# Manual centre-opening cattle headgate

**Who and why**
- For cattle farmers who tag, dose and inspect animals one at a time.
- The gate stands at the front end of a race. It closes on the neck from both sides, holds the animal, then lets it walk out forwards.
- One stockman works it, standing on the left as seen from the race.

**Volume and maker**
- 300 a year, by a farm-equipment fabricator.
- No dies or moulds for this product. Steel comes only as plain sheet and standard sections.

**Must fit**
- The race's four drop pins: eyes of 20 mm, 948 mm apart across the race, undersides 146 and 1,674 mm above the floor.
- A fence 800 mm right of the race's centre line.
- Clear ground to 1,500 mm on the left, and 2,300 mm of headroom, with every control in any position.
- Mass: 210 kg at most.

**Must do**
- Open: at least 750 mm clear from 500 to 1,000 mm above the floor, at every neck setting.
- Shut: neck gap adjustable from 130 to 240 mm without tools, centred within 10 mm. The setting must not creep.
- Wait at a head-wide gap, then close with one hand in one stroke, with 200 N at most.

**Loads**
- Sideways: 5 kN on each side at once, on any neck up to 250 mm.
- Forwards: 10 kN in all, from an animal that runs into the shut gate.

**Environment**
- Outdoors all year, from −20 to +40 °C, in rain, dung and urine.
- Frame and moving sides: ten years without repainting.

## Design

## What the animal asks of the gate

Going from 750 mm open to 130 mm shut, each side must travel at least 310 mm, at every height from 500 to 1,000 mm. It must then resist 5 kN sideways and 5 kN forwards.

## Moving two tall sides

| Option | At the brief's limits | Result |
|---|---|---|
| Bars hinged at the floor | 310 mm of travel at 500 mm height means 620 mm at 1,000 mm. With a 300 mm panel behind, the side reaches 65 + 620 + 300 = 985 mm; the fence is at 800 | out |
| Panels hung from a top rail | 5 kN about 1 m below the rail puts 17 kN on rollers 300 mm apart, or needs a floor guide in the dung | out |
| Panels on two equal arms | The panel stays upright, with no rail or floor guide; its lower pivots hang 93 mm above the floor when open | chosen |

The arms are 400 mm long. Swinging from 4° to 70° off vertical moves a panel 400 × (sin 70° − sin 4°) = 348 mm and lifts it 262 mm. Each panel carries a 51 mm neck bar whose middle is set back 50 mm over a height of 700 mm, so a slot remains for the neck when the ends close in.

Forwards, each arm takes 2.5 kN at its end: 2,500 × 400 / 5,800 mm³ = 172 MPa in 50 × 40 × 3 tube. The neck bar alone, between pivots 1,175 mm apart, sees 5,000 × 1,175 / 4 / 5,400 mm³ = 272 MPa before its panel helps. Both are S355.

## One control, two sides

Each upper shaft has a 90 mm crank. A dog-leg cross link is pinned above the left shaft and below the right one, so the two turn opposite ways. Their angles differ slightly, which puts the shut gap up to about 7 mm off centre.

On a 250 mm neck the arms stand at 56°. Each bar then loads its crank pin with 5,000 × 226 / 87 = 13 kN, so the rod that draws the link carries 26 kN. I size the rod's parts for 29 kN, which is a 285 mm neck.

That rod runs to a 120 mm lever on a third shaft, in the left post above the arm's shaft. The rod pulls about 90 mm out from the middle of that shaft's front bush: 26,000 × 90 / 8,700 mm³ = 269 MPa in the 44.6 mm journal. The pull rod adds to this.

## Holding on any neck

| Lock | Behaviour | Result |
|---|---|---|
| Toggle past centre | Holds only at the end of the stroke, not on a thicker neck or at a waiting gap | out |
| Friction plate on a rod | Stepless, but must grip up to 19 kN through grease and dirt | out |
| Pawl and toothed sector | Positive, in steps of 5° of handle | chosen |

Eighteen steps share about 700 mm of gap: 39 mm each on average, much finer near the end. There the lever stops about 4° short of dead centre, where its rear cheek meets the left upper shaft, so little load reaches the pawl.

The handle pivots 1,000 mm above the floor and turns down through 90°. A button in its end lifts the pawl. A 12 mm pull rod joins handle and lever; 19 kN on its 20 × 12 mm section is 79 MPa.

## Setting the neck size

The rod between lever and link is also the adjuster. A hand winder turns an M16 × 2 screw and moves the nut 44 mm, which changes the shut gap from 122 mm at most to about 275 mm. The lead angle of 2.5° should keep the setting, which a test has yet to show. A needle bearing takes the thrust, so the winder turns more easily under load.

One 20 mm trunnion carries the nut between the lever's cheeks. At 29 kN it bends to 14,500 × 20 / 785 mm³ = about 370 MPa. S355 would yield, so it is 42CrMo4.

## The panels' weight

Two 18 kg panels rising 262 mm take 93 J. Over 970 mm of hand travel that averages 96 N, with an estimated peak of 157 N before friction. A 400 N gas spring on each lower arm cuts the peak to an estimated 50 N. Open, the spring points straight at the shaft and gives no turning force, so the gate stays open on its rubber buffers.

## Frame

Two 90 × 90 × 4 posts, joined by a beam, carry the shafts. Two 50 × 50 × 3 posts behind them carry the lugs. Walls of 6 mm on posts and beam would add 23 kg and use up the mass allowance. A 3 mm floor plate ties the four posts.

## Materials and processes

At 300 a year the steelwork comes from stock sheet and sections, cut by program and welded in jigs.

| Pieces | Material | Process, and what it asks |
|---|---|---|
| Main posts, arms | S355 tube | saw, drill, weld, galvanise; vents and drains |
| Beam, light posts, crossbar, spacers | S235 tube | same |
| Floor plate | S235, 3 mm | punched; grip ribs embossed, with a tool that the fabricator must already own, as no die may be made: to be confirmed |
| Neck bars | S355 tube 51 × 3.2 | CNC bent; one radius, 160 mm |
| Panels | S355, 4 mm | laser, two bends of 5 mm inside radius |
| Cranks, link, cheeks, pull rod; handle head | S355 plate | laser, pivot holes drilled; the head's pins are welded in |
| Shafts, bridge | S355 bar | turned, galvanised; journals allow for zinc |
| Adjuster housing, flange, rod eye | S355 | sawn or laser cut, welded, powder coated |
| Adjuster cover | S355, 15 mm | laser, recessed, zinc plated |
| Screw, trunnion, eye pin; nut | 42CrMo4; C45 | turned, zinc plated |
| Sector, pawl | 450 HB wear plate | laser, drilled, zinc coated |
| Sleeves, arm bosses, handle tube | S355 tube | sawn; seats reamed after welding, masked in the zinc bath |
| Lugs, hoof stops, pivot ears, edge strips; spring lugs and anchors, winder | S235; S355 plate | laser |
| Buffer brackets; pegs, post bushes | S355 angle; S235 bar and tube | sawn |
| Pivot and link sleeves, handle pins | S355 bar | turned |
| Release rod; coil springs | S235; spring and stainless steel | bent; coiled |
| Thrust rings, rod guides | phenolic laminate | turned |
| Winder grip; button | PA6; acetal | turned |

The rod guides press 0.10 mm tight into the handle tube. Over 40 K of cooling, acetal would shrink about 0.11 mm more than the steel and come loose; laminate stays tight.

**Bought:** flanged plastic bushes, needle bearing, gas springs, buffers, circlips, shims, plugs, grease nipples, rubber handle grip and fasteners.

## Order of assembly

1. Weld frame, arms, panels, lever, handle, link and housing in jigs. Drill the panel pivots and the lever's trunnion holes after welding.
2. Galvanise or coat, clear the bores, press in the bushes.
3. Slide in the four arm shafts. Bolt on the sector; fit handle and pull rod.
4. Fit the lever, then shims and circlips.
5. Fit buffers and gas springs, with the lower arms swung up, then hang the panels.
6. Build and fit the adjuster, then the cross link and its eye pin.
7. Plug the tubes, grease, and try holding and release.

## Check against the brief

| Target | Verdict |
|---|---|
| Race pins | met: 20 mm eyes, 948 mm apart, at 146 and 1,674 mm |
| Right, 800 mm | met: 703 mm, gate open |
| Left, 1,500 mm | met: about 1,311 mm, as the handle swings past its widest point |
| Headroom, 2,300 mm | met: about 2,090 mm, winder upright |
| Mass, 210 kg | met as drawn: 186 kg; the pawl release, damper and strengthening named below must fit in the other 24 kg |
| Passage, 750 mm | met at the middle setting: 823 mm beside the tips of the hoof stops and 855 mm above them. Not shown at the narrowest: an estimated 765 mm, and 15 × 90 / 800 = 1.7 mm of error along rod and link would use up the margin, so their tolerances must be worked out and the stop pin placed to suit. The adjuster's stop pin sets this: 2 mm further from the winder, it would leave 2 × 2 × 400 / 90 = 18 mm less, an estimated 747 mm |
| Neck gap, 130–240 mm | met: 122 mm at most to about 275 mm. Another 2 mm of nut travel would reach about 115 mm, but the passage needs them; they cost at most 2 × 160 / 46 = 7 mm |
| Centred within 10 mm | met: about 7 mm |
| Setting must not creep | to be tested |
| Waits at a head-wide gap | met, at the nearest tooth: 39 mm of gap apart on average; the rest of the same 90° stroke shuts the gate |
| Closing force, 200 N | to be tested; estimated 50 N before friction |
| Sideways, 5 kN a side | to be tested; the rear cheek is closest, an estimated 320 of 345 MPa |
| Forwards, 10 kN | **missed**: I can't yet rate the gate even for 5 kN in all, as local yielding may start at 2 × 1.7 = 3.4 kN; at 10 kN the main sections stay under yield, but the rim of an arm's vent hole and spots in the panel yield. The arms must be strengthened at their vents, which have to stay beside the shaft for the zinc bath, and the panels need local stiffening; both have to be worked out for 10 kN and load-tested, and the stiffening adds weight to lift |
| −20 to +40 °C | to be tested |
| Ten years unpainted | to be tested; of the galvanised parts the 3 mm steel carries the least zinc, by ISO 1461 as little as 45 µm in places, which at 4.2 µm a year, the most in corrosivity class C4, lasts 10.7 years, but urine may be harsher, so a thicker coat has to be settled with the galvaniser. The panels' pivot studs and nuts are only zinc plated and the gas springs painted; they need a longer-lasting finish |

Trade-offs, and points still open:

- Easing the pawl off the last tooth under full sideways load takes an estimated 300 N. On an earlier tooth it takes far more, so the stockman waits for the animal to ease or backs the winder off. A fallen animal can't ease, and winding is slow, so a way to free the pawl under load must be worked out. Once the pawl is up, the same load throws the handle at him, so a one-way damper must slow its opening swing; it has to be sized and tested on the hardest tooth, and will slow every release a little. The model that follows has neither that release, nor this damper, nor the strengthening of arms and panels named in the table, and it can't be released before all of them are in.
- Until arms and panels are strengthened, local yielding near the arm's vent hole and in the panel may start at about 1.7 kN of forward push a bar.
- The adjuster pulls 33.5 mm off the line of its eye; that bending needs a load test.
- The neck bars' ends are open, and the adjuster's paint will need care before the zinc does.
- Both main posts have seats for the controls, but the welded lever, handle and link fit only the left.

design.py (build123d, millimetres) builds the pieces and their assembly, and ends with product, the parts list, where each made piece names the folder of its shop programs. Its other words: bodies: what moves as one, the first standing still; joins: how the copies of a body hold; joints: a tree, each at 0 in the pose drawn; stops: copies that meet at the end of a range; loops: pins that close a linkage; couples: gears, screws, belts and cables; followers: pushed along until they touch; springs: their two ends; order: each copy with the way it comes from, and how far; show: about six seconds of the product at work; stands: false if it is held, hung or bolted down; mounted: what a wall, door or bench holds; pushed: stays until it is moved on; yearly: how many are made in a year; spec: the ratings, loads, sizes and flows of such a product. Part 1 of 2:

FILE: design.py
"""Manual centre-opening cattle headgate, standing open. The race is at -x; left, seen from the race, is +y."""
import math

from build123d import *


# Frame
HEIGHT = 1900
MAIN, MAIN_WALL, MAIN_R = 90, 4, 8
LIGHT, LIGHT_WALL, LIGHT_R = 50, 3, 5
MAIN_Y, LIGHT_X, LIGHT_Y = 480, -255, 465
BEAM_LENGTH, BEAM_Z = 1100, HEIGHT - MAIN / 2
SOCKET_D, SOCKET_RISE = 50, 6  # for a nose arm, which is an accessory
LIGHT_TOP, CROSSBAR_Z = 1820, 1792
SPACER_Y, SPACER_LENGTH = 235, 232
GATE_HOLE_D, GATE_HOLE_PITCH, GATE_HOLE_ROWS = 14, 50, (935, 1582)
VENT_D, VENT_AT, DRAIN_D = 10, 15, 25  # for the zinc bath
FIXING_CENTRES, LUG_ZS = 948, (146, 1674)  # the race's fixing centres
LUG_T, LUG_W, LUG_REACH, LUG_R, LUG_HOLE = 8, 46, 52, 20, 20
HOOF_T, HOOF_X, HOOF_W, HOOF_H, HOOF_TIP = 8, -38, 255, 522, 12
PEG_D, PEG_LENGTH, PEG_ZS = 14, 58, (653, 1608)
FLOOR_T, FLOOR_FRONT, FLOOR_BACK, FLOOR_FRONT_W, FLOOR_BACK_W = 3, -290, 52, 1004, 1060
TREAD_L, TREAD_W, TREAD_H, TREAD_PITCH, TREAD_COUNT = 26, 4, 1.5, 36, (9, 27)
POST_LENGTH = HEIGHT - MAIN - FLOOR_T

# Pivots
PIVOT_Y = MAIN_Y + MAIN / 2
LOWER_Z, UPPER_Z, CONTROL_Z = 492, 1667, 1747
SLEEVE_D, SLEEVE_LENGTH = 60, 110
NIPPLE_THREAD, NIPPLE_TILTS = 6, {LOWER_Z: 50, UPPER_Z: -40, CONTROL_Z: -40}  # the top right sleeve stays empty
BUSH_BORE, BUSH_D, BUSH_LENGTH, BUSH_FLANGE, BUSH_T = 45, 50, 30, 58, 2  # flanged bush 45 x 50 x 30: seat H7
SHAFT_D, SHAFT_END, SHAFT_CHAMFER, SHOULDER_R = 50, 72, 1.5, 1.5
JOURNAL_D = 44.6  # galvanised, it leaves 0.26 of play: nylon swells in the wet
RING_T, RING_CHAMFER = 5, 1.2  # the thrust ring clears the shoulder's radius
SPIGOT_D, SPIGOT_LENGTH, WELD_BEVEL = 24, 9, 4
END_PLAY, SHIM_T, PLAY = 0.3, 1, 0.4
BUSH_FACE = SLEEVE_LENGTH / 2 + BUSH_T
SHOULDER, SHIM_AT = BUSH_FACE + RING_T + END_PLAY, BUSH_FACE + END_PLAY
CLIP, CLIP_GROOVE = (42.5, 1.75, 4.7, 6.7), (42.35, 2)  # DIN 471 45: groove, thickness, back, lugs; the groove before its zinc

# Arms and panels
ARM, ARM_OPEN, ARM_X = 400, 4, -100
ARM_W, ARM_DEPTH, ARM_START, ARM_TAIL, ARM_VENT_AT = 50, 40, 8, 28, 40
BOSS_D, BOSS_BORE, BOSS_LENGTH = 30, 23, 46  # its bushes turn on a sleeve that the stud clamps between panel and ear
PIVOT_BUSH = (20, BOSS_BORE, 16.5, BOSS_D, 1.5)  # flanged bush 20 x 23 x 16.5: seat H7
PIVOT_SLEEVE_D, PIVOT_SLEEVE_LENGTH, STUD_D, STUD_HOLE, STUD_LENGTH = 19.8, 50.5, 12, 12.5, 87
BAR_D, BAR_WALL, BAR_BEND_R = 51, 3.2, 160
BAR_Y, BAR_SETBACK, BAR_ANGLE, BAR_SLOT, BAR_TOP, BAR_BOTTOM = 403, 50, 16, 700, 745, 660
PANEL_T, PANEL_H, PANEL_W, PANEL_BEND_R = 4, 1280, 300, 5
JOGGLE_AT, JOGGLE_RUN, JOGGLE_ANGLE = 132, 55, 18
STRIP_T, STRIP_W = 5, 16
EAR_T, EAR_R, EAR_LAP = 12, 25, 10
PIN_PITCH = UPPER_Z - LOWER_Z
PIN_Y = PIVOT_Y - ARM * math.sin(math.radians(ARM_OPEN))
PANEL_Z = LOWER_Z - ARM * math.cos(math.radians(ARM_OPEN)) + PIN_PITCH / 2
PIN_OFFSET = PIN_Y - BAR_Y
PANEL_X, EAR_X = ARM_X - BAR_D / 2, ARM_X + BAR_D / 2

# Open stop: each neck bar falls back on two buffers behind its panel
BUFFER_D, BUFFER_H, BUFFER_THREAD, BUFFER_STUD, BUFFER_PITCH = 50, 30, 10, 28, 90
BRACKET_REACH, BRACKET_FOOT, BRACKET_T, BRACKET_LENGTH, BRACKET_Z = 75, 50, 8, 190, 700
BRACKET_Y = BAR_Y + BAR_SETBACK + BAR_D / 2 + BUFFER_H + BRACKET_T
BUFFER_HOLES = [(BRACKET_REACH - BUFFER_D / 2, 0, end * BUFFER_PITCH / 2) for end in (1, -1)]

# Counterbalance: behind each panel a gas spring bears on a lug opposite the lower arm
GAS_LUG, GAS_ANCHOR = 88, 279  # from the lower shaft: the spring is 191 long with the gate open, 280 at most with it shut
GAS_X, TAB_T, TAB_R, TAB_HUB_R, TAB_HOLE = ARM_X + ARM_DEPTH / 2, 5, 15, 35, 6.5
BALL_D, BALL_RISE, BALL_THREAD, BALL_STUD, SOCKET_HEAD, SOCKET_REACH = 10, 11, 6, 12.5, 16, 20  # gas spring 8/18 with ball sockets
GAS_LENGTH, GAS_ROD_D, GAS_ROD_LENGTH, GAS_TUBE_D, GAS_TUBE_LENGTH = 285, 8, 137, 18, 142
ANCHOR_Y = PIVOT_Y + GAS_ANCHOR * math.sin(math.radians(ARM_OPEN))
ANCHOR_Z = LOWER_Z + GAS_ANCHOR * math.cos(math.radians(ARM_OPEN))

# Cranks and cross link
CRANK, CRANK_OPEN, CRANK_X, CRANK_T, CRANK_HUB_R, CRANK_END_R = 90, 38, -172, 12, 30, 21
LINK_T, LINK_W, LINK_KNEE, LINK_ROD = 15, 50, (-432, 1714), (55, 1723)
KNEE_FILLET, STIFFENER_T, STIFFENER_W, STIFFENER_SHORT = 200, 12, 40, (15, 90)  # the adjuster pulls from behind the link
LINK_BOLT, LINK_BOLT_HOLE, LINK_SLEEVE_D, LINK_SLEEVE_LENGTH = 16, 16.5, 25, 17
EYE_SHANK_D, EYE_SHANK_HOLE, EYE_HEAD_D, EYE_HEAD_T, EYE_FLATS, EYE_THREAD = 20, 20.2, 34, 8, 30, 23  # the adjuster's pin
CRANK_DY, CRANK_DZ = CRANK * math.sin(math.radians(CRANK_OPEN)), CRANK * math.cos(math.radians(CRANK_OPEN))
LINK_LEFT, LINK_RIGHT = (PIVOT_Y - CRANK_DY, UPPER_Z + CRANK_DZ), (-PIVOT_Y - CRANK_DY, UPPER_Z - CRANK_DZ)
LINK_SEAT = CRANK_X - CRANK_T
LINK_PLAY = (LINK_SLEEVE_LENGTH - LINK_T) / 2
LINK_BACK = LINK_SEAT - LINK_PLAY

# Toggle lever: it closes to just short of dead centre, where its rear cheek meets the left upper shaft
LEVER, CHEEK_R, CHEEK_GAP = 120, 25, 54
FRONT_CHEEK_T, REAR_CHEEK_T, FLAG_LENGTH = 12, 20, 90
GUSSET_TO, CHEEK_FILLET = (70, 60), 50  # the hub runs into the flag without a notch
CONTROL_SPIGOT_D, CONTROL_BEVEL = 34, 7  # through the rear cheek and welded on both sides
BRIDGE_AT, BRIDGE_R, BRIDGE_NOSE_D, BRIDGE_PROUD, BRIDGE_RECESS_D = (120, 55), 28, 36, 8, 18
BRIDGE_D, BRIDGE_RECESS = 45, 6  # between the cheeks, and the recess's depth

# Neck adjuster, measured along its axis from the trunnion
ROD_X, ROD_DY, ROD_DZ = -131, PIVOT_Y - LINK_ROD[0], CONTROL_Z + LEVER - LINK_ROD[1]
ROD = math.hypot(ROD_DY, ROD_DZ)
HOUSING_D, HOUSING_WALL, HOUSING_LENGTH, FLANGE_AT = 52, 4, 517, 116  # the winder turns clear of the lever, also with the gate open
SLOT_FROM, SLOT_TO, SLOT_W = -42, 84, 20.6
FLANGE_D, FLANGE_T, FLANGE_BORE, FLANGE_PCD, FLANGE_BOLT, FLANGE_HOLE = 92, 8, 32, 76, 8, 9
COVER_T, THRUST_D, THRUST_T, THRUST_PLAY = 15, 35, 4, 0.5  # needle thrust bearing AXK 2035 between two washers
ABUTMENT_D, ABUTMENT_T, ABUTMENT_GAP = 34, 3, 1  # backs the whole raceway of the AXK 2035, and turns clear of the flange
EYE_W, EYE_T, EYE_LENGTH, EYE_END = 40, 15, 200, 25
NUT_D, NUT_TAIL, NUT_FRONT, NOSE_D, NOSE_END, NUT_THREAD, NUT_BORE = 43, 22, 16, 28, 88, 40, 17  # threaded in its nose
TRUNNION_D, TRUNNION_FIT, TRUNNION_PLAY, TRUNNION_BOLT, TRUNNION_THREAD = 20, 0.1, 3, 10, 16  # one pin through nut and cheeks
SCREW_D, SCREW_PITCH, SCREW_SHANK_D = 16, 2, 20  # M16, lead angle 2.5: it keeps its setting
COLLAR_D, DRIVE_D, DRIVE_FLATS, END_THREAD, END_LENGTH = 30, 17, 13, 12, 19
NECK_NARROW, NECK_WIDE, STOP_PIN = -16, FLANGE_AT - NOSE_END, (8, 50, 1.5, 1.8)  # neck gaps of at most 122 to about 275 at the end of the stroke; from -18 the gate would open to only 747
SPRING_D, SPRING_WIRE, SPRING_COILS, SPRING_FREE = 41.5, 4.5, 8, 130  # 145 to 600 N: it takes part of the panels' pull off the thread
WINDER, WINDER_T, WINDER_HUB_R, WINDER_END_R, WINDER_TURN = 140, 8, 30, 20, 10
GRIP_D, GRIP_LENGTH, GRIP_NOSE_R, GRIP_PIN_D, GRIP_PIN_LENGTH, GRIP_THREAD, GRIP_RECESS_D = 32, 72, 5, 12, 60, 10, 20
GRIP_PLAY = 0.5  # nylon swells in the wet
COVER_AT = FLANGE_AT + FLANGE_T
ABUTMENT_AT = COVER_AT + ABUTMENT_GAP
THRUST_AT = ABUTMENT_AT + ABUTMENT_T
THRUST_RECESS = THRUST_AT + THRUST_T - COVER_AT
WINDER_AT = COVER_AT + COVER_T + SHIM_T + THRUST_PLAY
STOP_PIN_AT = NECK_NARROW - NUT_TAIL - STOP_PIN[0] / 2
SPRING_LENGTH = FLANGE_AT - NUT_FRONT
TRUNNION_LENGTH = FRONT_CHEEK_T + CHEEK_GAP + REAR_CHEEK_T + TRUNNION_PLAY

# Handle, behind the left light post: it works the lever by a pull rod, and its pawl holds at every tooth of a sector
HANDLE_Y, HANDLE_Z, STROKE = 595, 1000, 90
LEAF_T, LEAF_PLAY = 12, 1  # sector and pawl, head and pull rod lie in three layers
SECTOR_X, HEAD_X, PULL_X = (-MAIN / 2 - LEAF_T - layer * (LEAF_T + LEAF_PLAY) for layer in range(3))
SECTOR_HUB_R, SECTOR_PAD_R, SECTOR_FILLET, SECTOR_FAN = 42, 22, 15, (-50, 78)
SECTOR_BOLT, SECTOR_BOLT_Y, SECTOR_BOLT_PITCH, POST_BUSH_D, POST_BUSH_BORE, POST_BUSH_WELD = 16, 500, 220, 25, 17, 31  # both posts take the sector
RIM_R, TOOTH_H, STOP_TOOTH_H = 130, 6, 20
TOOTH_PITCH, TOOTH_LAND, ROOT_LAND, TOOTH_PLAY = 5, 0.8, 1.2, 0.25  # degrees
NOSE_ANGLE, NOSE_LAND, NOSE_HEEL, NOSE_RISE, NOSE_R = 65, 0.5, 6, 14, 8  # the load draws the nose in, at 3.6 degrees
HEAD_ANGLE, PULL_R, PAWL_R, HEAD_HUB_R, HEAD_END_R, HEAD_TIP_R, HEAD_RISE = 31, 121, 160, 32, 26, 14, 125
PAWL_HUB_R, PAWL_TAIL_R, PULL_W, PULL_EYE_R, PULL_FILLET = 22, 10, 20, 24, 30
PIN_D, PIN_HOLE, PIN_LENGTH, KEEPER = 24, 24.6, 40, (6, 40, 1.2, 1.3)  # welded pins, each kept by a washer and a spring pin
HANDLE_D, HANDLE_WALL, HANDLE_LENGTH, HANDLE_FROM, HANDLE_GRIP, HANDLE_GRIP_TIGHT = 34, 3, 530, 38, 120, 1.2
RELEASE, RELEASE_D, RELEASE_THREAD, HOOK, HOOK_R, HOOK_HOLE = 5, 6, 12, 24, 8, 6.8  # the button lifts the pawl 10
GUIDE_D, GUIDE_T, GUIDE_LENGTH, GUIDE_BORE, GUIDE_SEAT, GUIDE_TIGHT = 32, 3, 20, 6.5, (29, 25), 0.1
BUTTON_D, BUTTON_LENGTH, BUTTON_CHAMFER, BUTTON_RECESS_D, BUTTON_RECESS, BUTTON_THREAD = 24, 32, 2, 15, 12, 10
BUTTON_SPRING_D, BUTTON_WIRE, BUTTON_COILS, BUTTON_FREE = 14, 1.2, 4, 25  # 17 to 28 N
PAWL_TAIL, BUTTON_FITTED = HEAD_END_R + HANDLE_D / 2, RELEASE + BUTTON_RECESS
HANDLE_TOP = HANDLE_FROM + HANDLE_LENGTH
BUTTON_AT = HANDLE_TOP + GUIDE_T + RELEASE
RELEASE_LENGTH = BUTTON_AT + BUTTON_RECESS + BUTTON_THREAD - 2
SECTOR_BOLT_ZS = [HANDLE_Z + end * SECTOR_BOLT_PITCH / 2 for end in (1, -1)]

# Standard parts
PLUG_HEAD, PLUG_DEPTH, PLUG_SCREWS = 5, 20, ((-32, 8), (-32, -22))
RIB_H, RIB_T, RIB_PITCH, RIB_TIGHT = 1.2, 1, 5, 0.04  # a plug's ribs as they lie folded in the tube; free, they are 1 larger
HEXAGONS = {10: (16, 6.4), 16: (24, 10)}  # ISO 4017: across flats, height
LOCKNUTS = {6: (10, 5.2, 7), 10: (16, 8.4, 11.4), 12: (18, 10.8, 14.4), 16: (24, 10.5, 16)}  # ISO 7040; M16 is DIN 985
WASHERS = {10: (10.5, 20, 2), 12: (13, 24, 2.5), 16: (17, 30, 3), 24: (25, 44, 4)}  # ISO 7089
LARGE_WASHER = (10.5, 30, 2.5)  # ISO 7093
WASHER_AT = 2 * (LEAF_T + LEAF_PLAY)
KEEPER_AT = WASHER_AT + WASHERS[PIN_D][2] + KEEPER[0] / 2

UP = (Align.CENTER, Align.CENTER, Align.MIN)
DOWN = (Align.CENTER, Align.CENTER, Align.MAX)
RIGHT = (Align.MIN, Align.MIN)


def polar(radius, angle):
    return Vector(radius, 0).rotate(Axis.Z, angle)


def web(a, radius_a, b, radius_b):
    """Two discs and the web between their tangents, added to the current sketch."""
    a, b = Vector(a), Vector(b)
    spread = math.degrees(math.acos((radius_a - radius_b) / (b - a).length))
    left, right = ((b - a).normalized().rotate(Axis.Z, turn) for turn in (spread, -spread))
    Polygon(a + right * radius_a, b + right * radius_b, b + left * radius_b, a + left * radius_a, align=None)
    for centre, radius in ((a, radius_a), (b, radius_b)):
        with Locations(centre):
            Circle(radius)


def holes(diameter, *centres):
    with Locations(*centres):
        Circle(diameter / 2, mode=Mode.SUBTRACT)


def flatted(diameter, flats):
    with BuildSketch() as shape:
        Circle(diameter / 2)
        Rectangle(diameter, flats, mode=Mode.INTERSECT)
    return shape.sketch


def box_tube(width, depth, wall, radius, start, end):
    with BuildPart() as tube:
        with BuildSketch(Plane.XY.offset(start)):
            RectangleRounded(width, depth, radius)
            RectangleRounded(width - 2 * wall, depth - 2 * wall, radius - wall, mode=Mode.SUBTRACT)
        extrude(amount=end - start)
    return tube.part


def ring(bore, diameter, length):
    with BuildPart() as part:
        Cylinder(diameter / 2, length, align=UP)
        Hole(bore / 2)
    return part.part


def turned(profile):
    """A solid about z from its outline of (diameter, z)."""
    with BuildPart() as part:
        with BuildSketch(Plane.XZ):
            Polygon(*[(d / 2, z) for d, z in [(0, profile[0][1]), *profile, (0, profile[-1][1])]], align=None)
        revolve(axis=Axis.Z)
    return part.part


def cross_hole(diameter, at, outward, depth):
    with Locations(Plane(origin=at, z_dir=outward)):
        Cylinder(diameter / 2, depth, align=DOWN, mode=Mode.SUBTRACT)


# Frame


def tread_grid():
    """Place and angle of each rib, clear of the posts and hoof stops."""
    columns, rows = TREAD_COUNT
    for i in range(columns):
        for j in range(rows):
            x = (FLOOR_FRONT + FLOOR_BACK) / 2 + (i - (columns - 1) / 2) * TREAD_PITCH
            y = (j - (rows - 1) / 2) * TREAD_PITCH
            at_light_post = x < LIGHT_X + LIGHT and abs(y) > LIGHT_Y - LIGHT
            at_main_post = x > -MAIN / 2 - TREAD_L and abs(y) > MAIN_Y - MAIN / 2 - TREAD_L
            at_hoof_stop = abs(x - HOOF_X - HOOF_T / 2) < TREAD_L - HOOF_T / 2 and abs(y) > MAIN_Y - MAIN / 2 - HOOF_W - TREAD_L
            if not (at_light_post or at_main_post or at_hoof_stop):
                yield x, y, 45 if (i + j) % 2 else -45


FLOOR_CORNERS = [(FLOOR_FRONT, -FLOOR_FRONT_W / 2), (FLOOR_BACK, -FLOOR_BACK_W / 2), (FLOOR_BACK, FLOOR_BACK_W / 2), (FLOOR_FRONT, FLOOR_FRONT_W / 2)]
FLOOR_DRAINS = [(x, side * y) for x, y in ((0, MAIN_Y), (LIGHT_X, LIGHT_Y)) for side in (1, -1)]


def make_tread_plate():
    # The ribs are embossed, not rolled in
    with BuildPart() as rib:
        with BuildSketch():
            SlotOverall(TREAD_L + 2 * TREAD_H, TREAD_W + 2 * TREAD_H)
        extrude(amount=TREAD_H, taper=45)
    with BuildPart() as plate:
        with BuildSketch():
            Polygon(*FLOOR_CORNERS, align=None)
            holes(DRAIN_D, *FLOOR_DRAINS)
        extrude(amount=FLOOR_T)
        for z, mode in ((FLOOR_T, Mode.ADD), (0, Mode.SUBTRACT)):
            with Locations(*[Location((x, y, z), angle) for x, y, angle in tread_grid()]):
                add(rib.part, mode=mode)
    return plate.part


def make_main_post():
    with BuildPart() as post:
        add(box_tube(MAIN, MAIN, MAIN_WALL, MAIN_R, 0, POST_LENGTH))
        for z in NIPPLE_TILTS:  # seats of the sleeves
            cross_hole(SLEEVE_D, (MAIN / 2, MAIN / 2, z - FLOOR_T), (1, 0, 0), MAIN)
        for z in SECTOR_BOLT_ZS:
            with Locations(*[Plane(origin=(face * MAIN / 2, SECTOR_BOLT_Y - MAIN_Y, z - FLOOR_T), z_dir=(face, 0, 0)) for face in (1, -1)]):
                CounterSinkHole(POST_BUSH_D / 2, POST_BUSH_WELD / 2, MAIN_WALL, 90)  # the welds are dressed flush
    return post.part


def make_post_bush():
    return ring(POST_BUSH_BORE, POST_BUSH_D, MAIN)


def make_top_beam():
    """x is along the passage, y is up."""
    with BuildPart() as beam:
        add(box_tube(MAIN, MAIN, MAIN_WALL, MAIN_R, -BEAM_LENGTH / 2, BEAM_LENGTH / 2))
        cross_hole(SOCKET_D, (MAIN / 2, SOCKET_RISE, 0), (1, 0, 0), MAIN)
        for z in (MAIN_Y, -MAIN_Y):
            cross_hole(DRAIN_D, (0, -MAIN / 2, z), (0, -1, 0), MAIN_WALL)
    return beam.part


GATE_HOLES = [row + k * GATE_HOLE_PITCH - FLOOR_T for row in GATE_HOLE_ROWS for k in (-1, 0, 1)]


def make_light_post():
    with BuildPart() as post:
        add(box_tube(LIGHT, LIGHT, LIGHT_WALL, LIGHT_R, 0, LIGHT_TOP - FLOOR_T))
        for z in GATE_HOLES:
            cross_hole(GATE_HOLE_D, (0, LIGHT / 2, z), (0, 1, 0), LIGHT)
        cross_hole(DRAIN_D, (0, -LIGHT / 2, CROSSBAR_Z - FLOOR_T), (0, -1, 0), LIGHT_WALL)  # vents the crossbar
    return post.part


def make_crossbar():
    return box_tube(LIGHT, LIGHT, LIGHT_WALL, LIGHT_R, LIGHT / 2 - LIGHT_Y, LIGHT_Y - LIGHT / 2)


def make_spacer_tube():
    with BuildPart() as tube:
        add(box_tube(LIGHT, LIGHT, LIGHT_WALL, LIGHT_R, 0, SPACER_LENGTH))
        cross_hole(VENT_D, (LIGHT / 2, 0, SPACER_LENGTH - VENT_AT), (1, 0, 0), LIGHT)
    return tube.part

def make_lug():
    eye = (-LUG_REACH, FIXING_CENTRES / 2 - LIGHT_Y)
    with BuildPart() as lug:
        with BuildSketch():
            web((LUG_R, 0), LUG_W / 2, eye, LUG_R)
            split(bisect_by=Plane.YZ, keep=Keep.BOTTOM)
            holes(LUG_HOLE, eye)  # for the race's drop pin
        extrude(amount=LUG_T)
    return lug.part


def make_hoof_stop():
    with BuildPart() as plate:
        with BuildSketch():
            Polygon((0, HOOF_TIP), (HOOF_TIP, 0), (HOOF_W, 0), (HOOF_TIP, HOOF_H), (0, HOOF_H), align=None)
        extrude(amount=HOOF_T)
    return plate.part


def make_sleeve():
    with BuildPart() as sleeve:
        Cylinder(SLEEVE_D / 2, SLEEVE_LENGTH)
        Hole(BUSH_D / 2)
        chamfer(sleeve.edges().filter_by(GeomType.CIRCLE), 1)
        cross_hole(NIPPLE_THREAD, (SLEEVE_D / 2, 0, 0), (1, 0, 0), SLEEVE_D / 2)
    return sleeve.part

def make_peg():
    with BuildPart() as peg:
        Cylinder(PEG_D / 2, PEG_LENGTH, align=UP)
    return peg.part


# Arms and panels


def groove(diameter, floor, at, width):
    return [(diameter, at), (floor, at), (floor, at + width), (diameter, at + width)]


def chamfered_end(diameter, at, way=1):
    return [(diameter, at - way * SHAFT_CHAMFER), (diameter - 2 * SHAFT_CHAMFER, at)]


def spigot(seat, diameter, length, bevel):
    return [(diameter, seat - length), (diameter, seat), (SHAFT_D - 2 * bevel, seat), (SHAFT_D, seat + bevel)]


JOURNAL = [(SHAFT_D, -SHOULDER), (JOURNAL_D, -SHOULDER), *groove(JOURNAL_D, CLIP_GROOVE[0], SHIM_AT + SHIM_T, CLIP_GROOVE[1]),
           *chamfered_end(JOURNAL_D, SHAFT_END)]
LOWER_SHAFT = [(SHAFT_D, ARM_X - ARM_DEPTH / 2), *JOURNAL]
UPPER_SHAFT = [*spigot(CRANK_X, SPIGOT_D, SPIGOT_LENGTH, WELD_BEVEL), *JOURNAL]


def journalled(outline):
    with BuildPart() as shaft:
        add(turned(outline))
        fillet(shaft.edges().filter_by(GeomType.CIRCLE).sort_by_distance((0, 0, -SHOULDER))[0], SHOULDER_R)
    return shaft.part


def make_lower_shaft():
    return journalled(LOWER_SHAFT)


def make_upper_shaft():
    return journalled(UPPER_SHAFT)


def make_thrust_ring():
    with BuildPart() as thrust:
        Cylinder(BUSH_FLANGE / 2, RING_T, align=UP)
        Hole(BUSH_BORE / 2)
        chamfer(thrust.edges().group_by(Axis.Z)[-1].sort_by(SortBy.RADIUS)[0], RING_CHAMFER)
    return thrust.part


def make_arm():
    with BuildPart() as arm:
        add(box_tube(ARM_DEPTH, ARM_W, LIGHT_WALL, LIGHT_R, -ARM - ARM_TAIL, -ARM_START))
        cross_hole(SHAFT_D, (ARM_DEPTH / 2, 0, 0), (1, 0, 0), ARM_DEPTH)
        cross_hole(BOSS_D, (ARM_DEPTH / 2, 0, -ARM), (1, 0, 0), ARM_DEPTH)
        cross_hole(VENT_D, (ARM_DEPTH / 2, 0, -ARM_VENT_AT), (1, 0, 0), LIGHT_WALL)
    return arm.part


def make_arm_boss():
    return ring(BOSS_BORE, BOSS_D, BOSS_LENGTH)


def make_pivot_sleeve():
    return ring(STUD_HOLE, PIVOT_SLEEVE_D, PIVOT_SLEEVE_LENGTH)


def make_spring_lug():
    with BuildPart() as lug:
        with BuildSketch():
            web((0, 0), TAB_HUB_R, (0, GAS_LUG), TAB_R)
            holes(SHAFT_D + PLAY, (0, 0))
            holes(TAB_HOLE, (0, GAS_LUG))
        extrude(amount=TAB_T)
    return lug.part


def make_spring_anchor():
    eye = (ANCHOR_Y - BRACKET_Y, 0)
    with BuildPart() as anchor:
        with BuildSketch():
            web((0, 0), TAB_R, eye, TAB_R)
            split(bisect_by=Plane.YZ)
            holes(TAB_HOLE, eye)
        extrude(amount=TAB_T)
    return anchor.part


def make_buffer_bracket():
    with BuildPart() as bracket:
        with BuildSketch():
            Rectangle(BRACKET_REACH, BRACKET_T, align=RIGHT)
            Rectangle(BRACKET_T, BRACKET_FOOT, align=RIGHT)
        extrude(amount=BRACKET_LENGTH / 2, both=True)
        for at in BUFFER_HOLES:
            cross_hole(BUFFER_THREAD + 1, at, (0, -1, 0), BRACKET_T)
    return bracket.part


def neck_line(bottom, top):
    """Corners of the neck bar's centre line: outward, and up from the panel's middle."""
    knee = BAR_SLOT / 2 + BAR_SETBACK / math.tan(math.radians(BAR_ANGLE))
    return [(0, -bottom), (0, -knee), (BAR_SETBACK, -BAR_SLOT / 2), (BAR_SETBACK, BAR_SLOT / 2), (0, knee), (0, top)]


def make_neck_bar():
    with BuildPart() as bar:
        with BuildLine(Plane.YZ):
            FilletPolyline(*neck_line(BAR_BOTTOM, BAR_TOP), radius=BAR_BEND_R)
        with BuildSketch(Plane.XY.offset(-BAR_BOTTOM)):
            Circle(BAR_D / 2)
            Circle(BAR_D / 2 - BAR_WALL, mode=Mode.SUBTRACT)
        sweep()
    return bar.part


def joggled(thickness):
    """Plan of the panel, from its back face toward the race."""
    step = JOGGLE_RUN * math.tan(math.radians(JOGGLE_ANGLE))
    lead = thickness * math.tan(math.radians(JOGGLE_ANGLE / 2))
    back = [(0, 0), (0, JOGGLE_AT), (-step, JOGGLE_AT + JOGGLE_RUN), (-step, PANEL_W)]
    front = [(x - thickness, y - shift) for (x, y), shift in zip(back, (0, lead, lead, 0))]
    with BuildSketch() as plan:
        Polygon(*back, *front[::-1], align=None)
        for corners, radius in (((front[1], back[2]), PANEL_BEND_R), ((back[1], front[2]), PANEL_BEND_R + thickness)):
            fillet([plan.vertices().sort_by_distance((*corner, 0))[0] for corner in corners], radius)
    return plan.sketch


def make_panel():
    with BuildPart() as panel:
        with BuildSketch():
            add(joggled(PANEL_T))
        extrude(amount=PANEL_H / 2, both=True)
        with BuildSketch(Plane.YZ):
            with BuildLine():
                edge = FilletPolyline(*neck_line(PANEL_H, PANEL_H), radius=BAR_BEND_R)
                Polyline(edge @ 1, (-BAR_D, PANEL_H), (-BAR_D, -PANEL_H), edge @ 0)
            make_face()
            with Locations((PIN_OFFSET, PIN_PITCH / 2), (PIN_OFFSET, -PIN_PITCH / 2)):
                Circle(STUD_HOLE / 2)
        extrude(amount=-PANEL_T, mode=Mode.SUBTRACT)
    return panel.part


def make_edge_strip():
    with BuildPart() as strip:
        with BuildSketch():
            add(joggled(STRIP_W))
        extrude(amount=STRIP_T)
    return strip.part


def make_pivot_ear():
    with BuildPart() as ear:
        with BuildSketch() as outline:
            with Locations((-EAR_LAP, -EAR_R)):
                Rectangle(EAR_LAP + PIN_OFFSET, 2 * EAR_R, align=RIGHT)
            with Locations((PIN_OFFSET, 0)):
                Circle(EAR_R)
            fillet(outline.vertices().group_by(Axis.X)[0], 3)
            holes(STUD_D, (PIN_OFFSET, 0))
        extrude(amount=EAR_T)
    return ear.part


# Linkage


def make_crank():
    with BuildPart() as crank:
        with BuildSketch():
            for end in (CRANK, -CRANK):
                web((0, 0), CRANK_HUB_R, (0, end), CRANK_END_R)
            holes(SPIGOT_D + PLAY, (0, 0))
            holes(LINK_BOLT_HOLE, (0, CRANK), (0, -CRANK))
        extrude(amount=CRANK_T)
    return crank.part


def make_cross_link():
    with BuildPart() as link:
        with BuildSketch() as outline:
            for end in (LINK_LEFT, LINK_RIGHT):
                web(LINK_KNEE, LINK_W / 2, end, LINK_W / 2)
            fillet(outline.vertices().sort_by_distance((LINK_KNEE[0], LINK_KNEE[1] - LINK_W / 2, 0))[0], KNEE_FILLET)
            holes(LINK_SLEEVE_D + PLAY, LINK_LEFT, LINK_RIGHT)
            holes(EYE_SHANK_HOLE, LINK_ROD)
        extrude(amount=LINK_T)
    return link.part


def make_link_stiffener():
    knee, left = Vector(LINK_KNEE), Vector(LINK_LEFT)
    along = (left - knee).normalized()
    with BuildPart() as stiffener:
        with BuildSketch():
            web(knee + along * STIFFENER_SHORT[0], STIFFENER_W / 2, left - along * STIFFENER_SHORT[1], STIFFENER_W / 2)
            holes(EYE_SHANK_HOLE, LINK_ROD)
        extrude(amount=STIFFENER_T)
    return stiffener.part


def make_link_sleeve():
    return ring(LINK_BOLT_HOLE, LINK_SLEEVE_D, LINK_SLEEVE_LENGTH)


def cut_flats(flats, start, end):
    with BuildSketch(Plane.XY.offset(start)) as cut:
        with Locations((0, flats), (0, -flats)):
            Rectangle(2 * flats, flats)
    extrude(cut.sketch, amount=end - start, mode=Mode.SUBTRACT)


CORE_D, RELIEF = 13, 3  # of an M16 thread
EYE_SHANK_END = 1 - LINK_T - STIFFENER_T
EYE_PIN = [*chamfered_end(LINK_BOLT, EYE_SHANK_END - EYE_THREAD, -1)[::-1], *groove(LINK_BOLT, CORE_D, EYE_SHANK_END - RELIEF, RELIEF)[:3],
           (EYE_SHANK_D, EYE_SHANK_END), (EYE_SHANK_D, 0), (LINK_SLEEVE_D, 0), (LINK_SLEEVE_D, LINK_SLEEVE_LENGTH),
           (EYE_HEAD_D, LINK_SLEEVE_LENGTH), (EYE_HEAD_D, LINK_SLEEVE_LENGTH + EYE_HEAD_T)]


def make_eye_pin():
    with BuildPart() as pin:
        add(turned(EYE_PIN))
        cut_flats(EYE_FLATS, LINK_SLEEVE_LENGTH, LINK_SLEEVE_LENGTH + EYE_HEAD_T)
    return pin.part


# The pull rod ties the lever to the handle; places are from the control shaft
PULL_OPEN, PULL_SHUT = (Vector(HANDLE_Y - PIVOT_Y, HANDLE_Z - CONTROL_Z) + polar(PULL_R, HEAD_ANGLE - turn) for turn in (0, STROKE))
PULL_ROD, BRIDGE_ARM = Vector(BRIDGE_AT) - PULL_OPEN, Vector(BRIDGE_AT).length
LEVER_SHUT = Vector(BRIDGE_AT).get_angle(PULL_SHUT) - math.degrees(math.acos(
    (BRIDGE_ARM**2 + PULL_SHUT.length**2 - PULL_ROD.length**2) / (2 * BRIDGE_ARM * PULL_SHUT.length)))
CHEEK_STOP = SHAFT_D / 2 - (CONTROL_Z - UPPER_Z) * math.cos(math.radians(LEVER_SHUT))
CHEEK_FRONT, CHEEK_SEAT = ROD_X - CHEEK_GAP / 2 - FRONT_CHEEK_T, ROD_X + CHEEK_GAP / 2 + REAR_CHEEK_T
CONTROL_SHAFT = [*spigot(CHEEK_SEAT, CONTROL_SPIGOT_D, REAR_CHEEK_T - WELD_BEVEL, CONTROL_BEVEL), *JOURNAL]


def make_control_shaft():
    return journalled(CONTROL_SHAFT)


def make_rear_cheek():
    with BuildPart() as cheek:
        with BuildSketch() as outline:
            web((0, 0), CHEEK_R, (0, LEVER), CHEEK_R)
            web((0, 0), CHEEK_R, GUSSET_TO, CHEEK_R)
            web((0, LEVER), CHEEK_R, BRIDGE_AT, BRIDGE_R)
            web((FLAG_LENGTH, CHEEK_STOP + CHEEK_R), CHEEK_R, BRIDGE_AT, BRIDGE_R)
            Polygon((0, CHEEK_STOP), (FLAG_LENGTH, CHEEK_STOP), BRIDGE_AT, (0, LEVER), align=None)
            fillet(outline.vertices().sort_by_distance((2 * CHEEK_R, CHEEK_STOP, 0))[0], CHEEK_FILLET)
            holes(CONTROL_SPIGOT_D + PLAY, (0, 0))
            holes(TRUNNION_D + PLAY, (0, LEVER))
            holes(PIN_D + PLAY, BRIDGE_AT)
        extrude(amount=REAR_CHEEK_T)
    return cheek.part


def make_front_cheek():
    with BuildPart() as cheek:
        with BuildSketch():
            web((0, LEVER), CHEEK_R, BRIDGE_AT, BRIDGE_R)
            holes(BRIDGE_NOSE_D + PLAY, BRIDGE_AT)
            holes(TRUNNION_D + PLAY, (0, LEVER))
        extrude(amount=FRONT_CHEEK_T)
    return cheek.part


BRIDGE_NOSE = FRONT_CHEEK_T + BRIDGE_PROUD
BRIDGE_BACK = BRIDGE_NOSE + CHEEK_GAP
BRIDGE_PIN = BRIDGE_BACK + REAR_CHEEK_T - LEAF_T  # its tail stands out of the rear cheek as the handle's pins do
BRIDGE = [*chamfered_end(BRIDGE_NOSE_D, 0, -1)[::-1], (BRIDGE_NOSE_D, BRIDGE_NOSE), (BRIDGE_D, BRIDGE_NOSE), (BRIDGE_D, BRIDGE_BACK),
          (PIN_D, BRIDGE_BACK), *chamfered_end(PIN_D, BRIDGE_PIN + PIN_LENGTH)]


def make_bridge():
    with BuildPart() as bridge:
        add(turned(BRIDGE))
        cross_hole(BRIDGE_RECESS_D, (0, 0, 0), (0, 0, -1), BRIDGE_RECESS)
        cross_hole(KEEPER[0], (PIN_D / 2, 0, BRIDGE_PIN + KEEPER_AT), (1, 0, 0), PIN_D)
    return bridge.part


# Neck adjuster: z is its axis, x lies along the trunnions


def make_housing():
    with BuildPart() as housing:
        with Locations((0, 0, FLANGE_AT - HOUSING_LENGTH)):
            add(ring(HOUSING_D - 2 * HOUSING_WALL, HOUSING_D, HOUSING_LENGTH))
        with BuildSketch(Plane.YZ):
            with Locations((0, (SLOT_FROM + SLOT_TO) / 2)):
                SlotCenterToCenter(SLOT_TO - SLOT_FROM, SLOT_W, rotation=90)
        extrude(amount=HOUSING_D, both=True, mode=Mode.SUBTRACT)
        cross_hole(STOP_PIN[0], (0, HOUSING_D / 2, STOP_PIN_AT), (0, 1, 0), HOUSING_D)
    return housing.part


FLANGE_BOLTS = [polar(FLANGE_PCD / 2, 45 + 90 * k) for k in range(4)]


def disc(bore, bolt_hole, thickness):
    with BuildPart() as part:
        with BuildSketch():
            Circle(FLANGE_D / 2)
            holes(bore, (0, 0))
            holes(bolt_hole, *FLANGE_BOLTS)
        extrude(amount=thickness)
    return part.part


def make_flange():
    return disc(FLANGE_BORE, FLANGE_HOLE, FLANGE_T)


def make_cover():
    with BuildPart() as cover:
        add(disc(SCREW_SHANK_D + PLAY / 2, FLANGE_BOLT, COVER_T))
        cross_hole(THRUST_D + PLAY, (0, 0, 0), (0, 0, -1), THRUST_RECESS)
    return cover.part


def make_rod_eye():
    with BuildPart() as eye:
        with Locations((0, 0, -EYE_END)):
            Box(EYE_T, EYE_W, EYE_LENGTH, align=UP)
        cross_hole(LINK_SLEEVE_D + PLAY, (EYE_T / 2, 0, 0), (1, 0, 0), EYE_T)
    return eye.part


NUT = [*chamfered_end(NUT_D, -NUT_TAIL, -1)[::-1], (NUT_D, NUT_FRONT), (NOSE_D, NUT_FRONT), *chamfered_end(NOSE_D, NOSE_END)]
NUT_CLEAR = NUT_TAIL + NOSE_END - NUT_THREAD


def make_trunnion_nut():
    with BuildPart() as nut:
        add(turned(NUT))
        Hole(SCREW_D / 2)
        cross_hole(NUT_BORE, (0, 0, -NUT_TAIL), (0, 0, -1), NUT_CLEAR)
        cross_hole(TRUNNION_D + TRUNNION_FIT, (NUT_D / 2, 0, 0), (1, 0, 0), NUT_D)
    return nut.part


def blind_thread(size, pitch, depth, z, way):
    """A tapped hole along z, drilled two pitches deeper."""
    cross_hole(size, (0, 0, z), (0, 0, way), depth)
    cross_hole(size - pitch, (0, 0, z), (0, 0, way), depth + 2 * pitch)


def make_trunnion():
    with BuildPart() as pin:
        Cylinder(TRUNNION_D / 2, TRUNNION_LENGTH)
        chamfer(pin.edges().filter_by(GeomType.CIRCLE), 1)
        for end in (1, -1):
            blind_thread(TRUNNION_BOLT, 1.5, TRUNNION_THREAD, end * TRUNNION_LENGTH / 2, end)
    return pin.part


SCREW_TIP, DRIVE_END = NECK_WIDE + TRUNNION_D / 2 + 1, WINDER_AT + WINDER_T - 0.5
SCREW_END, END_CORE_D = DRIVE_END + END_LENGTH, 9.5
SCREW = [*chamfered_end(SCREW_D, SCREW_TIP, -1)[::-1], *groove(SCREW_D, CORE_D, FLANGE_AT - RELIEF, RELIEF)[:3], (COLLAR_D, FLANGE_AT),
         (COLLAR_D, ABUTMENT_AT), (ABUTMENT_D, ABUTMENT_AT), (ABUTMENT_D, THRUST_AT), (SCREW_SHANK_D, THRUST_AT),
         (SCREW_SHANK_D, WINDER_AT), (DRIVE_D, WINDER_AT), (DRIVE_D, DRIVE_END),
         *groove(END_THREAD, END_CORE_D, DRIVE_END, RELIEF)[1:], *chamfered_end(END_THREAD, SCREW_END)]


def make_adjuster_screw():
    with BuildPart() as screw:
        add(turned(SCREW))
        cut_flats(DRIVE_FLATS, WINDER_AT, DRIVE_END)
    return screw.part


def make_spring():
    return ring(SPRING_D - 2 * SPRING_WIRE, SPRING_D, SPRING_LENGTH)


def make_winder():
    with BuildPart() as winder:
        with BuildSketch():
            web((0, 0), WINDER_HUB_R, (0, -WINDER), WINDER_END_R)
            add(flatted(DRIVE_D + PLAY, DRIVE_FLATS + PLAY), mode=Mode.SUBTRACT)
            holes(GRIP_THREAD, (0, -WINDER))
        extrude(amount=WINDER_T)
    return winder.part


GRIP_SEAT = GRIP_PIN_LENGTH - 2 * GRIP_PLAY


def make_winder_grip():
    with BuildPart() as grip:
        Cylinder(GRIP_D / 2, GRIP_LENGTH, align=UP)
        fillet(grip.edges().sort_by(Axis.Z)[-1], GRIP_NOSE_R)
        with Locations((0, 0, GRIP_LENGTH)):
            CounterBoreHole((GRIP_PIN_D + PLAY) / 2, GRIP_RECESS_D / 2, GRIP_LENGTH - GRIP_SEAT)
    return grip.part


# Handle: sector, head and pawl are drawn about the handle's axle, with the gate open

PULL_AT, PAWL_AT = polar(PULL_R, HEAD_ANGLE), polar(PAWL_R, HEAD_ANGLE)
TAIL_AT = PAWL_AT + Vector(PAWL_TAIL, 0)

SECTOR_BOLTS = [(SECTOR_BOLT_Y - HANDLE_Y, z - HANDLE_Z) for z in SECTOR_BOLT_ZS]
ROOT_R = RIM_R - TOOTH_H

def make_sector():
    """One tooth more than the stroke lets a narrow setting open further; a tall one ends that travel."""
    rim = [(ROOT_R, SECTOR_FAN[0])]
    for turn in range(-STROKE, TOOTH_PITCH, TOOTH_PITCH):
        face = NOSE_ANGLE + TOOTH_PLAY + turn
        rim += [(ROOT_R, face - ROOT_LAND), (ROOT_R, face), (RIM_R, face), (RIM_R, face + TOOTH_LAND)]
    face += TOOTH_PITCH
    rim += [(ROOT_R, face - ROOT_LAND), (ROOT_R, face), (RIM_R + STOP_TOOTH_H, face), (RIM_R + STOP_TOOTH_H, SECTOR_FAN[1])]
    with BuildPart() as sector:
        with BuildSketch() as outline:
            Polygon((0, 0), *[polar(*corner) for corner in rim], align=None)
            for at in SECTOR_BOLTS:
                web((0, 0), SECTOR_HUB_R, at, SECTOR_PAD_R)
            corners = outline.vertices()
            fillet([*corners.sort_by_distance((0, 0, 0))[:3], corners.sort_by_distance(polar(*rim[0]))[0]], SECTOR_FILLET)
            holes(PIN_HOLE, (0, 0))
            holes(POST_BUSH_BORE, *SECTOR_BOLTS)
        extrude(amount=LEAF_T)
    return sector.part


def make_pawl():
    brow = polar(RIM_R + NOSE_RISE, NOSE_ANGLE)
    with BuildPart() as pawl:
        with BuildSketch():
            web(PAWL_AT, PAWL_HUB_R, brow + polar(NOSE_R, NOSE_ANGLE - 90), NOSE_R)
            web(PAWL_AT, PAWL_HUB_R, TAIL_AT, PAWL_TAIL_R)
            Polygon(polar(ROOT_R, NOSE_ANGLE), polar(ROOT_R, NOSE_ANGLE - NOSE_LAND), polar(RIM_R + NOSE_R, NOSE_ANGLE - NOSE_HEEL), brow, align=None)
            holes(PIN_HOLE, PAWL_AT)
            holes(HOOK_HOLE, TAIL_AT)
        extrude(amount=LEAF_T)
    return pawl.part


def make_handle_head():
    """Its wide web bears on the sector, against the tilt that rod and pawl give it."""
    corners = [((0, 0), HEAD_HUB_R), (PAWL_AT, HEAD_END_R), (PAWL_AT + Vector(HEAD_END_R - HEAD_TIP_R, HEAD_RISE), HEAD_TIP_R)]
    with BuildPart() as head:
        with BuildSketch():
            Polygon(*[at for at, _ in corners], align=None)
            for k in range(3):
                web(*corners[k - 1], *corners[k])
            holes(PIN_D + PLAY, (0, 0), PAWL_AT, PULL_AT)
        extrude(amount=LEAF_T)
    return head.part


def make_handle_pin():
    with BuildPart() as pin:
        Cylinder(PIN_D / 2, PIN_LENGTH, align=UP)
        chamfer(pin.edges().sort_by(Axis.Z)[0], WELD_BEVEL)
        cross_hole(KEEPER[0], (PIN_D / 2, 0, KEEPER_AT), (1, 0, 0), PIN_D)
    return pin.part


def make_pull_rod():
    eyes = (0, 0), (0, PULL_ROD.length)
    with BuildPart() as rod:
        with BuildSketch() as outline:
            Rectangle(PULL_W, PULL_ROD.length, align=(Align.CENTER, Align.MIN))
            with Locations(*eyes):
                Circle(PULL_EYE_R)
            fillet(outline.vertices().filter_by_position(Axis.Y, 1, PULL_ROD.length - 1), PULL_FILLET)
            holes(PIN_HOLE, *eyes)
        extrude(amount=LEAF_T)
    return rod.part


def make_handle_tube():
    with BuildPart() as tube:
        add(ring(HANDLE_D - 2 * HANDLE_WALL, HANDLE_D, HANDLE_LENGTH))
        for z, way in ((0, -1), (HANDLE_LENGTH, 1)):
            cross_hole(GUIDE_SEAT[0], (0, 0, z), (0, 0, way), GUIDE_SEAT[1])
    return tube.part


GUIDE_PLUG_D = GUIDE_SEAT[0] + GUIDE_TIGHT
GUIDE = [*chamfered_end(GUIDE_PLUG_D, -GUIDE_LENGTH, -1)[::-1], (GUIDE_PLUG_D, 0), (GUIDE_D, 0), (GUIDE_D, GUIDE_T)]


def make_rod_guide():
    with BuildPart() as guide:
        add(turned(GUIDE))
        Hole(GUIDE_BORE / 2)
    return guide.part


def make_release_rod():
    with BuildPart() as rod:
        with BuildLine():
            FilletPolyline((0, 0, RELEASE_LENGTH), (0, 0, 0), (HOOK, 0, 0), radius=HOOK_R)
        with BuildSketch(Plane.XY.offset(RELEASE_LENGTH)):
            Circle(RELEASE_D / 2)
        sweep()
    return rod.part


def make_button():
    with BuildPart() as button:
        Cylinder(BUTTON_D / 2, BUTTON_LENGTH, align=UP)
        chamfer(button.edges().sort_by(Axis.Z)[-1], BUTTON_CHAMFER)
        cross_hole(BUTTON_RECESS_D, (0, 0, 0), (0, 0, -1), BUTTON_RECESS)
        blind_thread(RELEASE_D, 1, BUTTON_THREAD, BUTTON_RECESS, -1)
    return button.part


def make_button_spring():
    return ring(BUTTON_SPRING_D - 2 * BUTTON_WIRE, BUTTON_SPRING_D, BUTTON_FITTED)


# Bought parts


def hexagon(flats, height, bore=0):
    with BuildPart() as part:
        with BuildSketch():
            RegularPolygon(flats / 2, 6, major_radius=False)
        extrude(amount=height)
        add(turned([(flats, 0), (1.2 * flats, 0.06 * flats), (1.2 * flats, height - 0.06 * flats), (flats, height)]), mode=Mode.INTERSECT)
        if bore:
            Hole(bore / 2)
    return part.part


def make_bolt(size, length):
    with BuildPart() as bolt:
        add(hexagon(*HEXAGONS[size]))
        Cylinder(size / 2, length, align=DOWN)
    return bolt.part


def make_cover_bolt():
    with BuildPart() as bolt:
        add(turned([(FLANGE_BOLT, -20), (FLANGE_BOLT, 0), (13, 0), (13, 7.2), (11.6, 8)]))
        with BuildSketch(Plane.XY.offset(FLANGE_BOLT)):
            RegularPolygon(3, 6, major_radius=False)
        extrude(amount=-4, mode=Mode.SUBTRACT)
    return bolt.part


def make_locknut(size):
    flats, body, height = LOCKNUTS[size]
    with BuildPart() as nut:
        add(hexagon(flats, body))
        with Locations((0, 0, body)):
            Cone(0.47 * flats, 0.4 * flats, height - body, align=UP)
        Hole(size / 2)
    return nut.part


def make_bush(bore, diameter, length, flange, thickness):
    with BuildPart() as bush:
        Cylinder(diameter / 2, length - thickness, align=DOWN)
        Cylinder(flange / 2, thickness, align=UP)
        Hole(bore / 2)
    return bush.part


def make_spring_pin(diameter, length, wall, taper):
    with BuildPart() as pin:
        Cylinder(diameter / 2, length, align=DOWN)
        chamfer(pin.edges().filter_by(GeomType.CIRCLE), taper, wall / 2)
        Hole(diameter / 2 - wall)
        Box(0.12 * diameter, diameter, length, align=(Align.CENTER, Align.MAX, Align.MAX), mode=Mode.SUBTRACT)
    return pin.part


def make_circlip(bore, thickness, back, lug):
    with BuildPart() as clip:
        with BuildSketch():
            with Locations((0, 0.2 * back)):
                Circle(bore / 2 + 0.8 * back)
            Rectangle(2.6 * lug, bore, align=(Align.CENTER, Align.MAX))
            Circle(bore / 2 + lug, mode=Mode.INTERSECT)
            Circle(bore / 2, mode=Mode.SUBTRACT)
            Rectangle(0.9 * lug, bore, align=(Align.CENTER, Align.MAX), mode=Mode.SUBTRACT)
        extrude(amount=thickness)
    return clip.part


def make_nipple():
    with BuildPart() as nipple:
        add(turned([(NIPPLE_THREAD, -5.5), (NIPPLE_THREAD, 3), (4.9, 4.4), (4.9, 5.8), (6.5, 6.8), (6.5, 7.9), (3.2, 10.5)]))
        add(hexagon(7, 3))
    return nipple.part


def make_plug(size, wall, radius, skirt, bores=()):
    def layer(inset, z, height, mode=Mode.ADD):
        with BuildSketch(Plane.XY.offset(z)) as outline:
            if 2 * radius < size:
                RectangleRounded(size - 2 * inset, size - 2 * inset, max(radius - inset, 1))
            else:
                Circle(radius - inset)
        extrude(outline.sketch, amount=height, mode=mode)

    with BuildPart() as plug:
        layer(0, 0, PLUG_HEAD)
        fillet(plug.faces().sort_by(Axis.Z)[-1].edges(), 2)
        layer(wall + RIB_H, -PLUG_DEPTH, PLUG_DEPTH)
        for depth in range(RIB_PITCH, PLUG_DEPTH, RIB_PITCH):
            layer(wall - RIB_TIGHT, -depth, RIB_T)
        layer(wall + skirt, -PLUG_DEPTH, PLUG_DEPTH, Mode.SUBTRACT)
        for x, y in bores:  # for screws that spread the skirt, or a drain
            cross_hole(5, (x, y, PLUG_HEAD), (0, 0, 1), PLUG_HEAD + PLUG_DEPTH)
    return plug.part


def make_plug_screw():
    return turned([(1.3, -16), (6.3, -11), (6.3, 0), (12, 0), (12, 3), (8, 5.2)])


def make_buffer():
    with BuildPart() as buffer:
        Cylinder(BUFFER_D / 2, BUFFER_H, align=DOWN)
        fillet(buffer.edges().group_by(Axis.Z)[0], 1.2)
        Cylinder(BUFFER_THREAD / 2, BUFFER_STUD, align=UP)
    return buffer.part


def make_stud():
    return turned([(STUD_D - 2, 0), (STUD_D, 1), (STUD_D, STUD_LENGTH - 1), (STUD_D - 2, STUD_LENGTH)])


def make_grip_pin():
    return turned([(GRIP_THREAD, -16), (GRIP_THREAD, 0), (GRIP_PIN_D, 0), (GRIP_PIN_D, GRIP_PIN_LENGTH), (18, GRIP_PIN_LENGTH), (18, GRIP_PIN_LENGTH + 9)])


def make_ball_stud():
    with BuildPart() as stud:
        add(hexagon(8, 3.8))
        add(turned([(BALL_THREAD, -BALL_STUD), (BALL_THREAD, 0), (5.4, 0), (5.4, BALL_RISE)]))
        with Locations((0, 0, BALL_RISE)):
            Sphere(BALL_D / 2)
    return stud.part


def make_gas_spring_end(x, way, diameter, length, bore=0):
    """A ball socket at x with the rod or the tube, as they lie at full length."""
    with BuildPart() as end:
        with Locations((x, 0, BALL_RISE - 0.3 * BALL_D)):
            Cylinder(SOCKET_HEAD / 2, BALL_D, align=UP)
        fillet(end.edges().sort_by(Axis.Z)[-1], 1.5)
        with Locations(Plane(origin=(x + way * SOCKET_REACH, 0, BALL_RISE), z_dir=(way, 0, 0))):
            Cylinder(BALL_D / 2, SOCKET_REACH - 0.4 * SOCKET_HEAD, align=DOWN)
            Cylinder(diameter / 2, length, align=UP)
        if bore:
            cross_hole(bore, (SOCKET_REACH + length, 0, BALL_RISE), (1, 0, 0), length - 6)
        with Locations((x, 0, BALL_RISE)):
            Sphere(BALL_D / 2 + 0.1, mode=Mode.SUBTRACT)
    return end.part


def make_handle_grip():
    return ring(HANDLE_D - HANDLE_GRIP_TIGHT, HANDLE_D + 6, HANDLE_GRIP)  # it stretches over the tube


# Places


def upright(x, y, z, turn=0):
    """Stands a piece across the passage: its x to the left, its y up, its z forward."""
    return Pos(x, y, z) * Rot(X=turn) * Plane.YZ.location


FLIP = Rot(Y=180)
SIDES = (1, -1)  # left, right
HALF_TURN = {1: Location(), -1: Rot(Z=180)}
ARM_PIVOTS = [(side, z) for z in (UPPER_Z, LOWER_Z) for side in SIDES]
ARMS = [Pos(ARM_X, side * PIVOT_Y, z) * Rot(X=-side * ARM_OPEN) for side, z in ARM_PIVOTS]
SHAFTS = [upright(0, side * PIVOT_Y, z) for side, z in ARM_PIVOTS] + [upright(0, PIVOT_Y, CONTROL_Z)]
SLEEVES = [upright(0, side * PIVOT_Y, z, 90 - side * (90 - tilt)) for z, tilt in NIPPLE_TILTS.items() for side in SIDES]
PANELS = [Pos(PANEL_X, side * BAR_Y, PANEL_Z) * Rot(X=90 - side * 90) for side in SIDES]
PINS = [(side, side * PIN_Y, PANEL_Z + end * PIN_PITCH / 2) for end in (1, -1) for side in SIDES]
BRACKETS = [Pos(-MAIN / 2, side * BRACKET_Y, BRACKET_Z) * Rot(X=90 + side * 90) * FLIP for side in SIDES]
BUFFERS = [place * Pos(at) * Rot(X=90) for place in BRACKETS for at in BUFFER_HOLES]
BOSSES = [upright(ARM_X, y, z) for _, y, z in PINS]
SPRING_LUGS = [upright(GAS_X, side * PIVOT_Y, LOWER_Z, -side * ARM_OPEN) for side in SIDES]
GAS_RODS, GAS_TUBES = ([place * Pos(0, reach, TAB_T) for place in SPRING_LUGS] for reach in (GAS_LUG, GAS_ANCHOR))
CRANK_PINS = [upright(LINK_SEAT, *at) for at in (LINK_LEFT, LINK_RIGHT)]
EYE = upright(LINK_BACK + STIFFENER_T, *LINK_ROD)
LINK_NUTS = [*[place * FLIP * Pos(0, 0, LINK_SLEEVE_LENGTH) for place in CRANK_PINS], upright(LINK_BACK - LINK_T, *LINK_ROD) * FLIP]
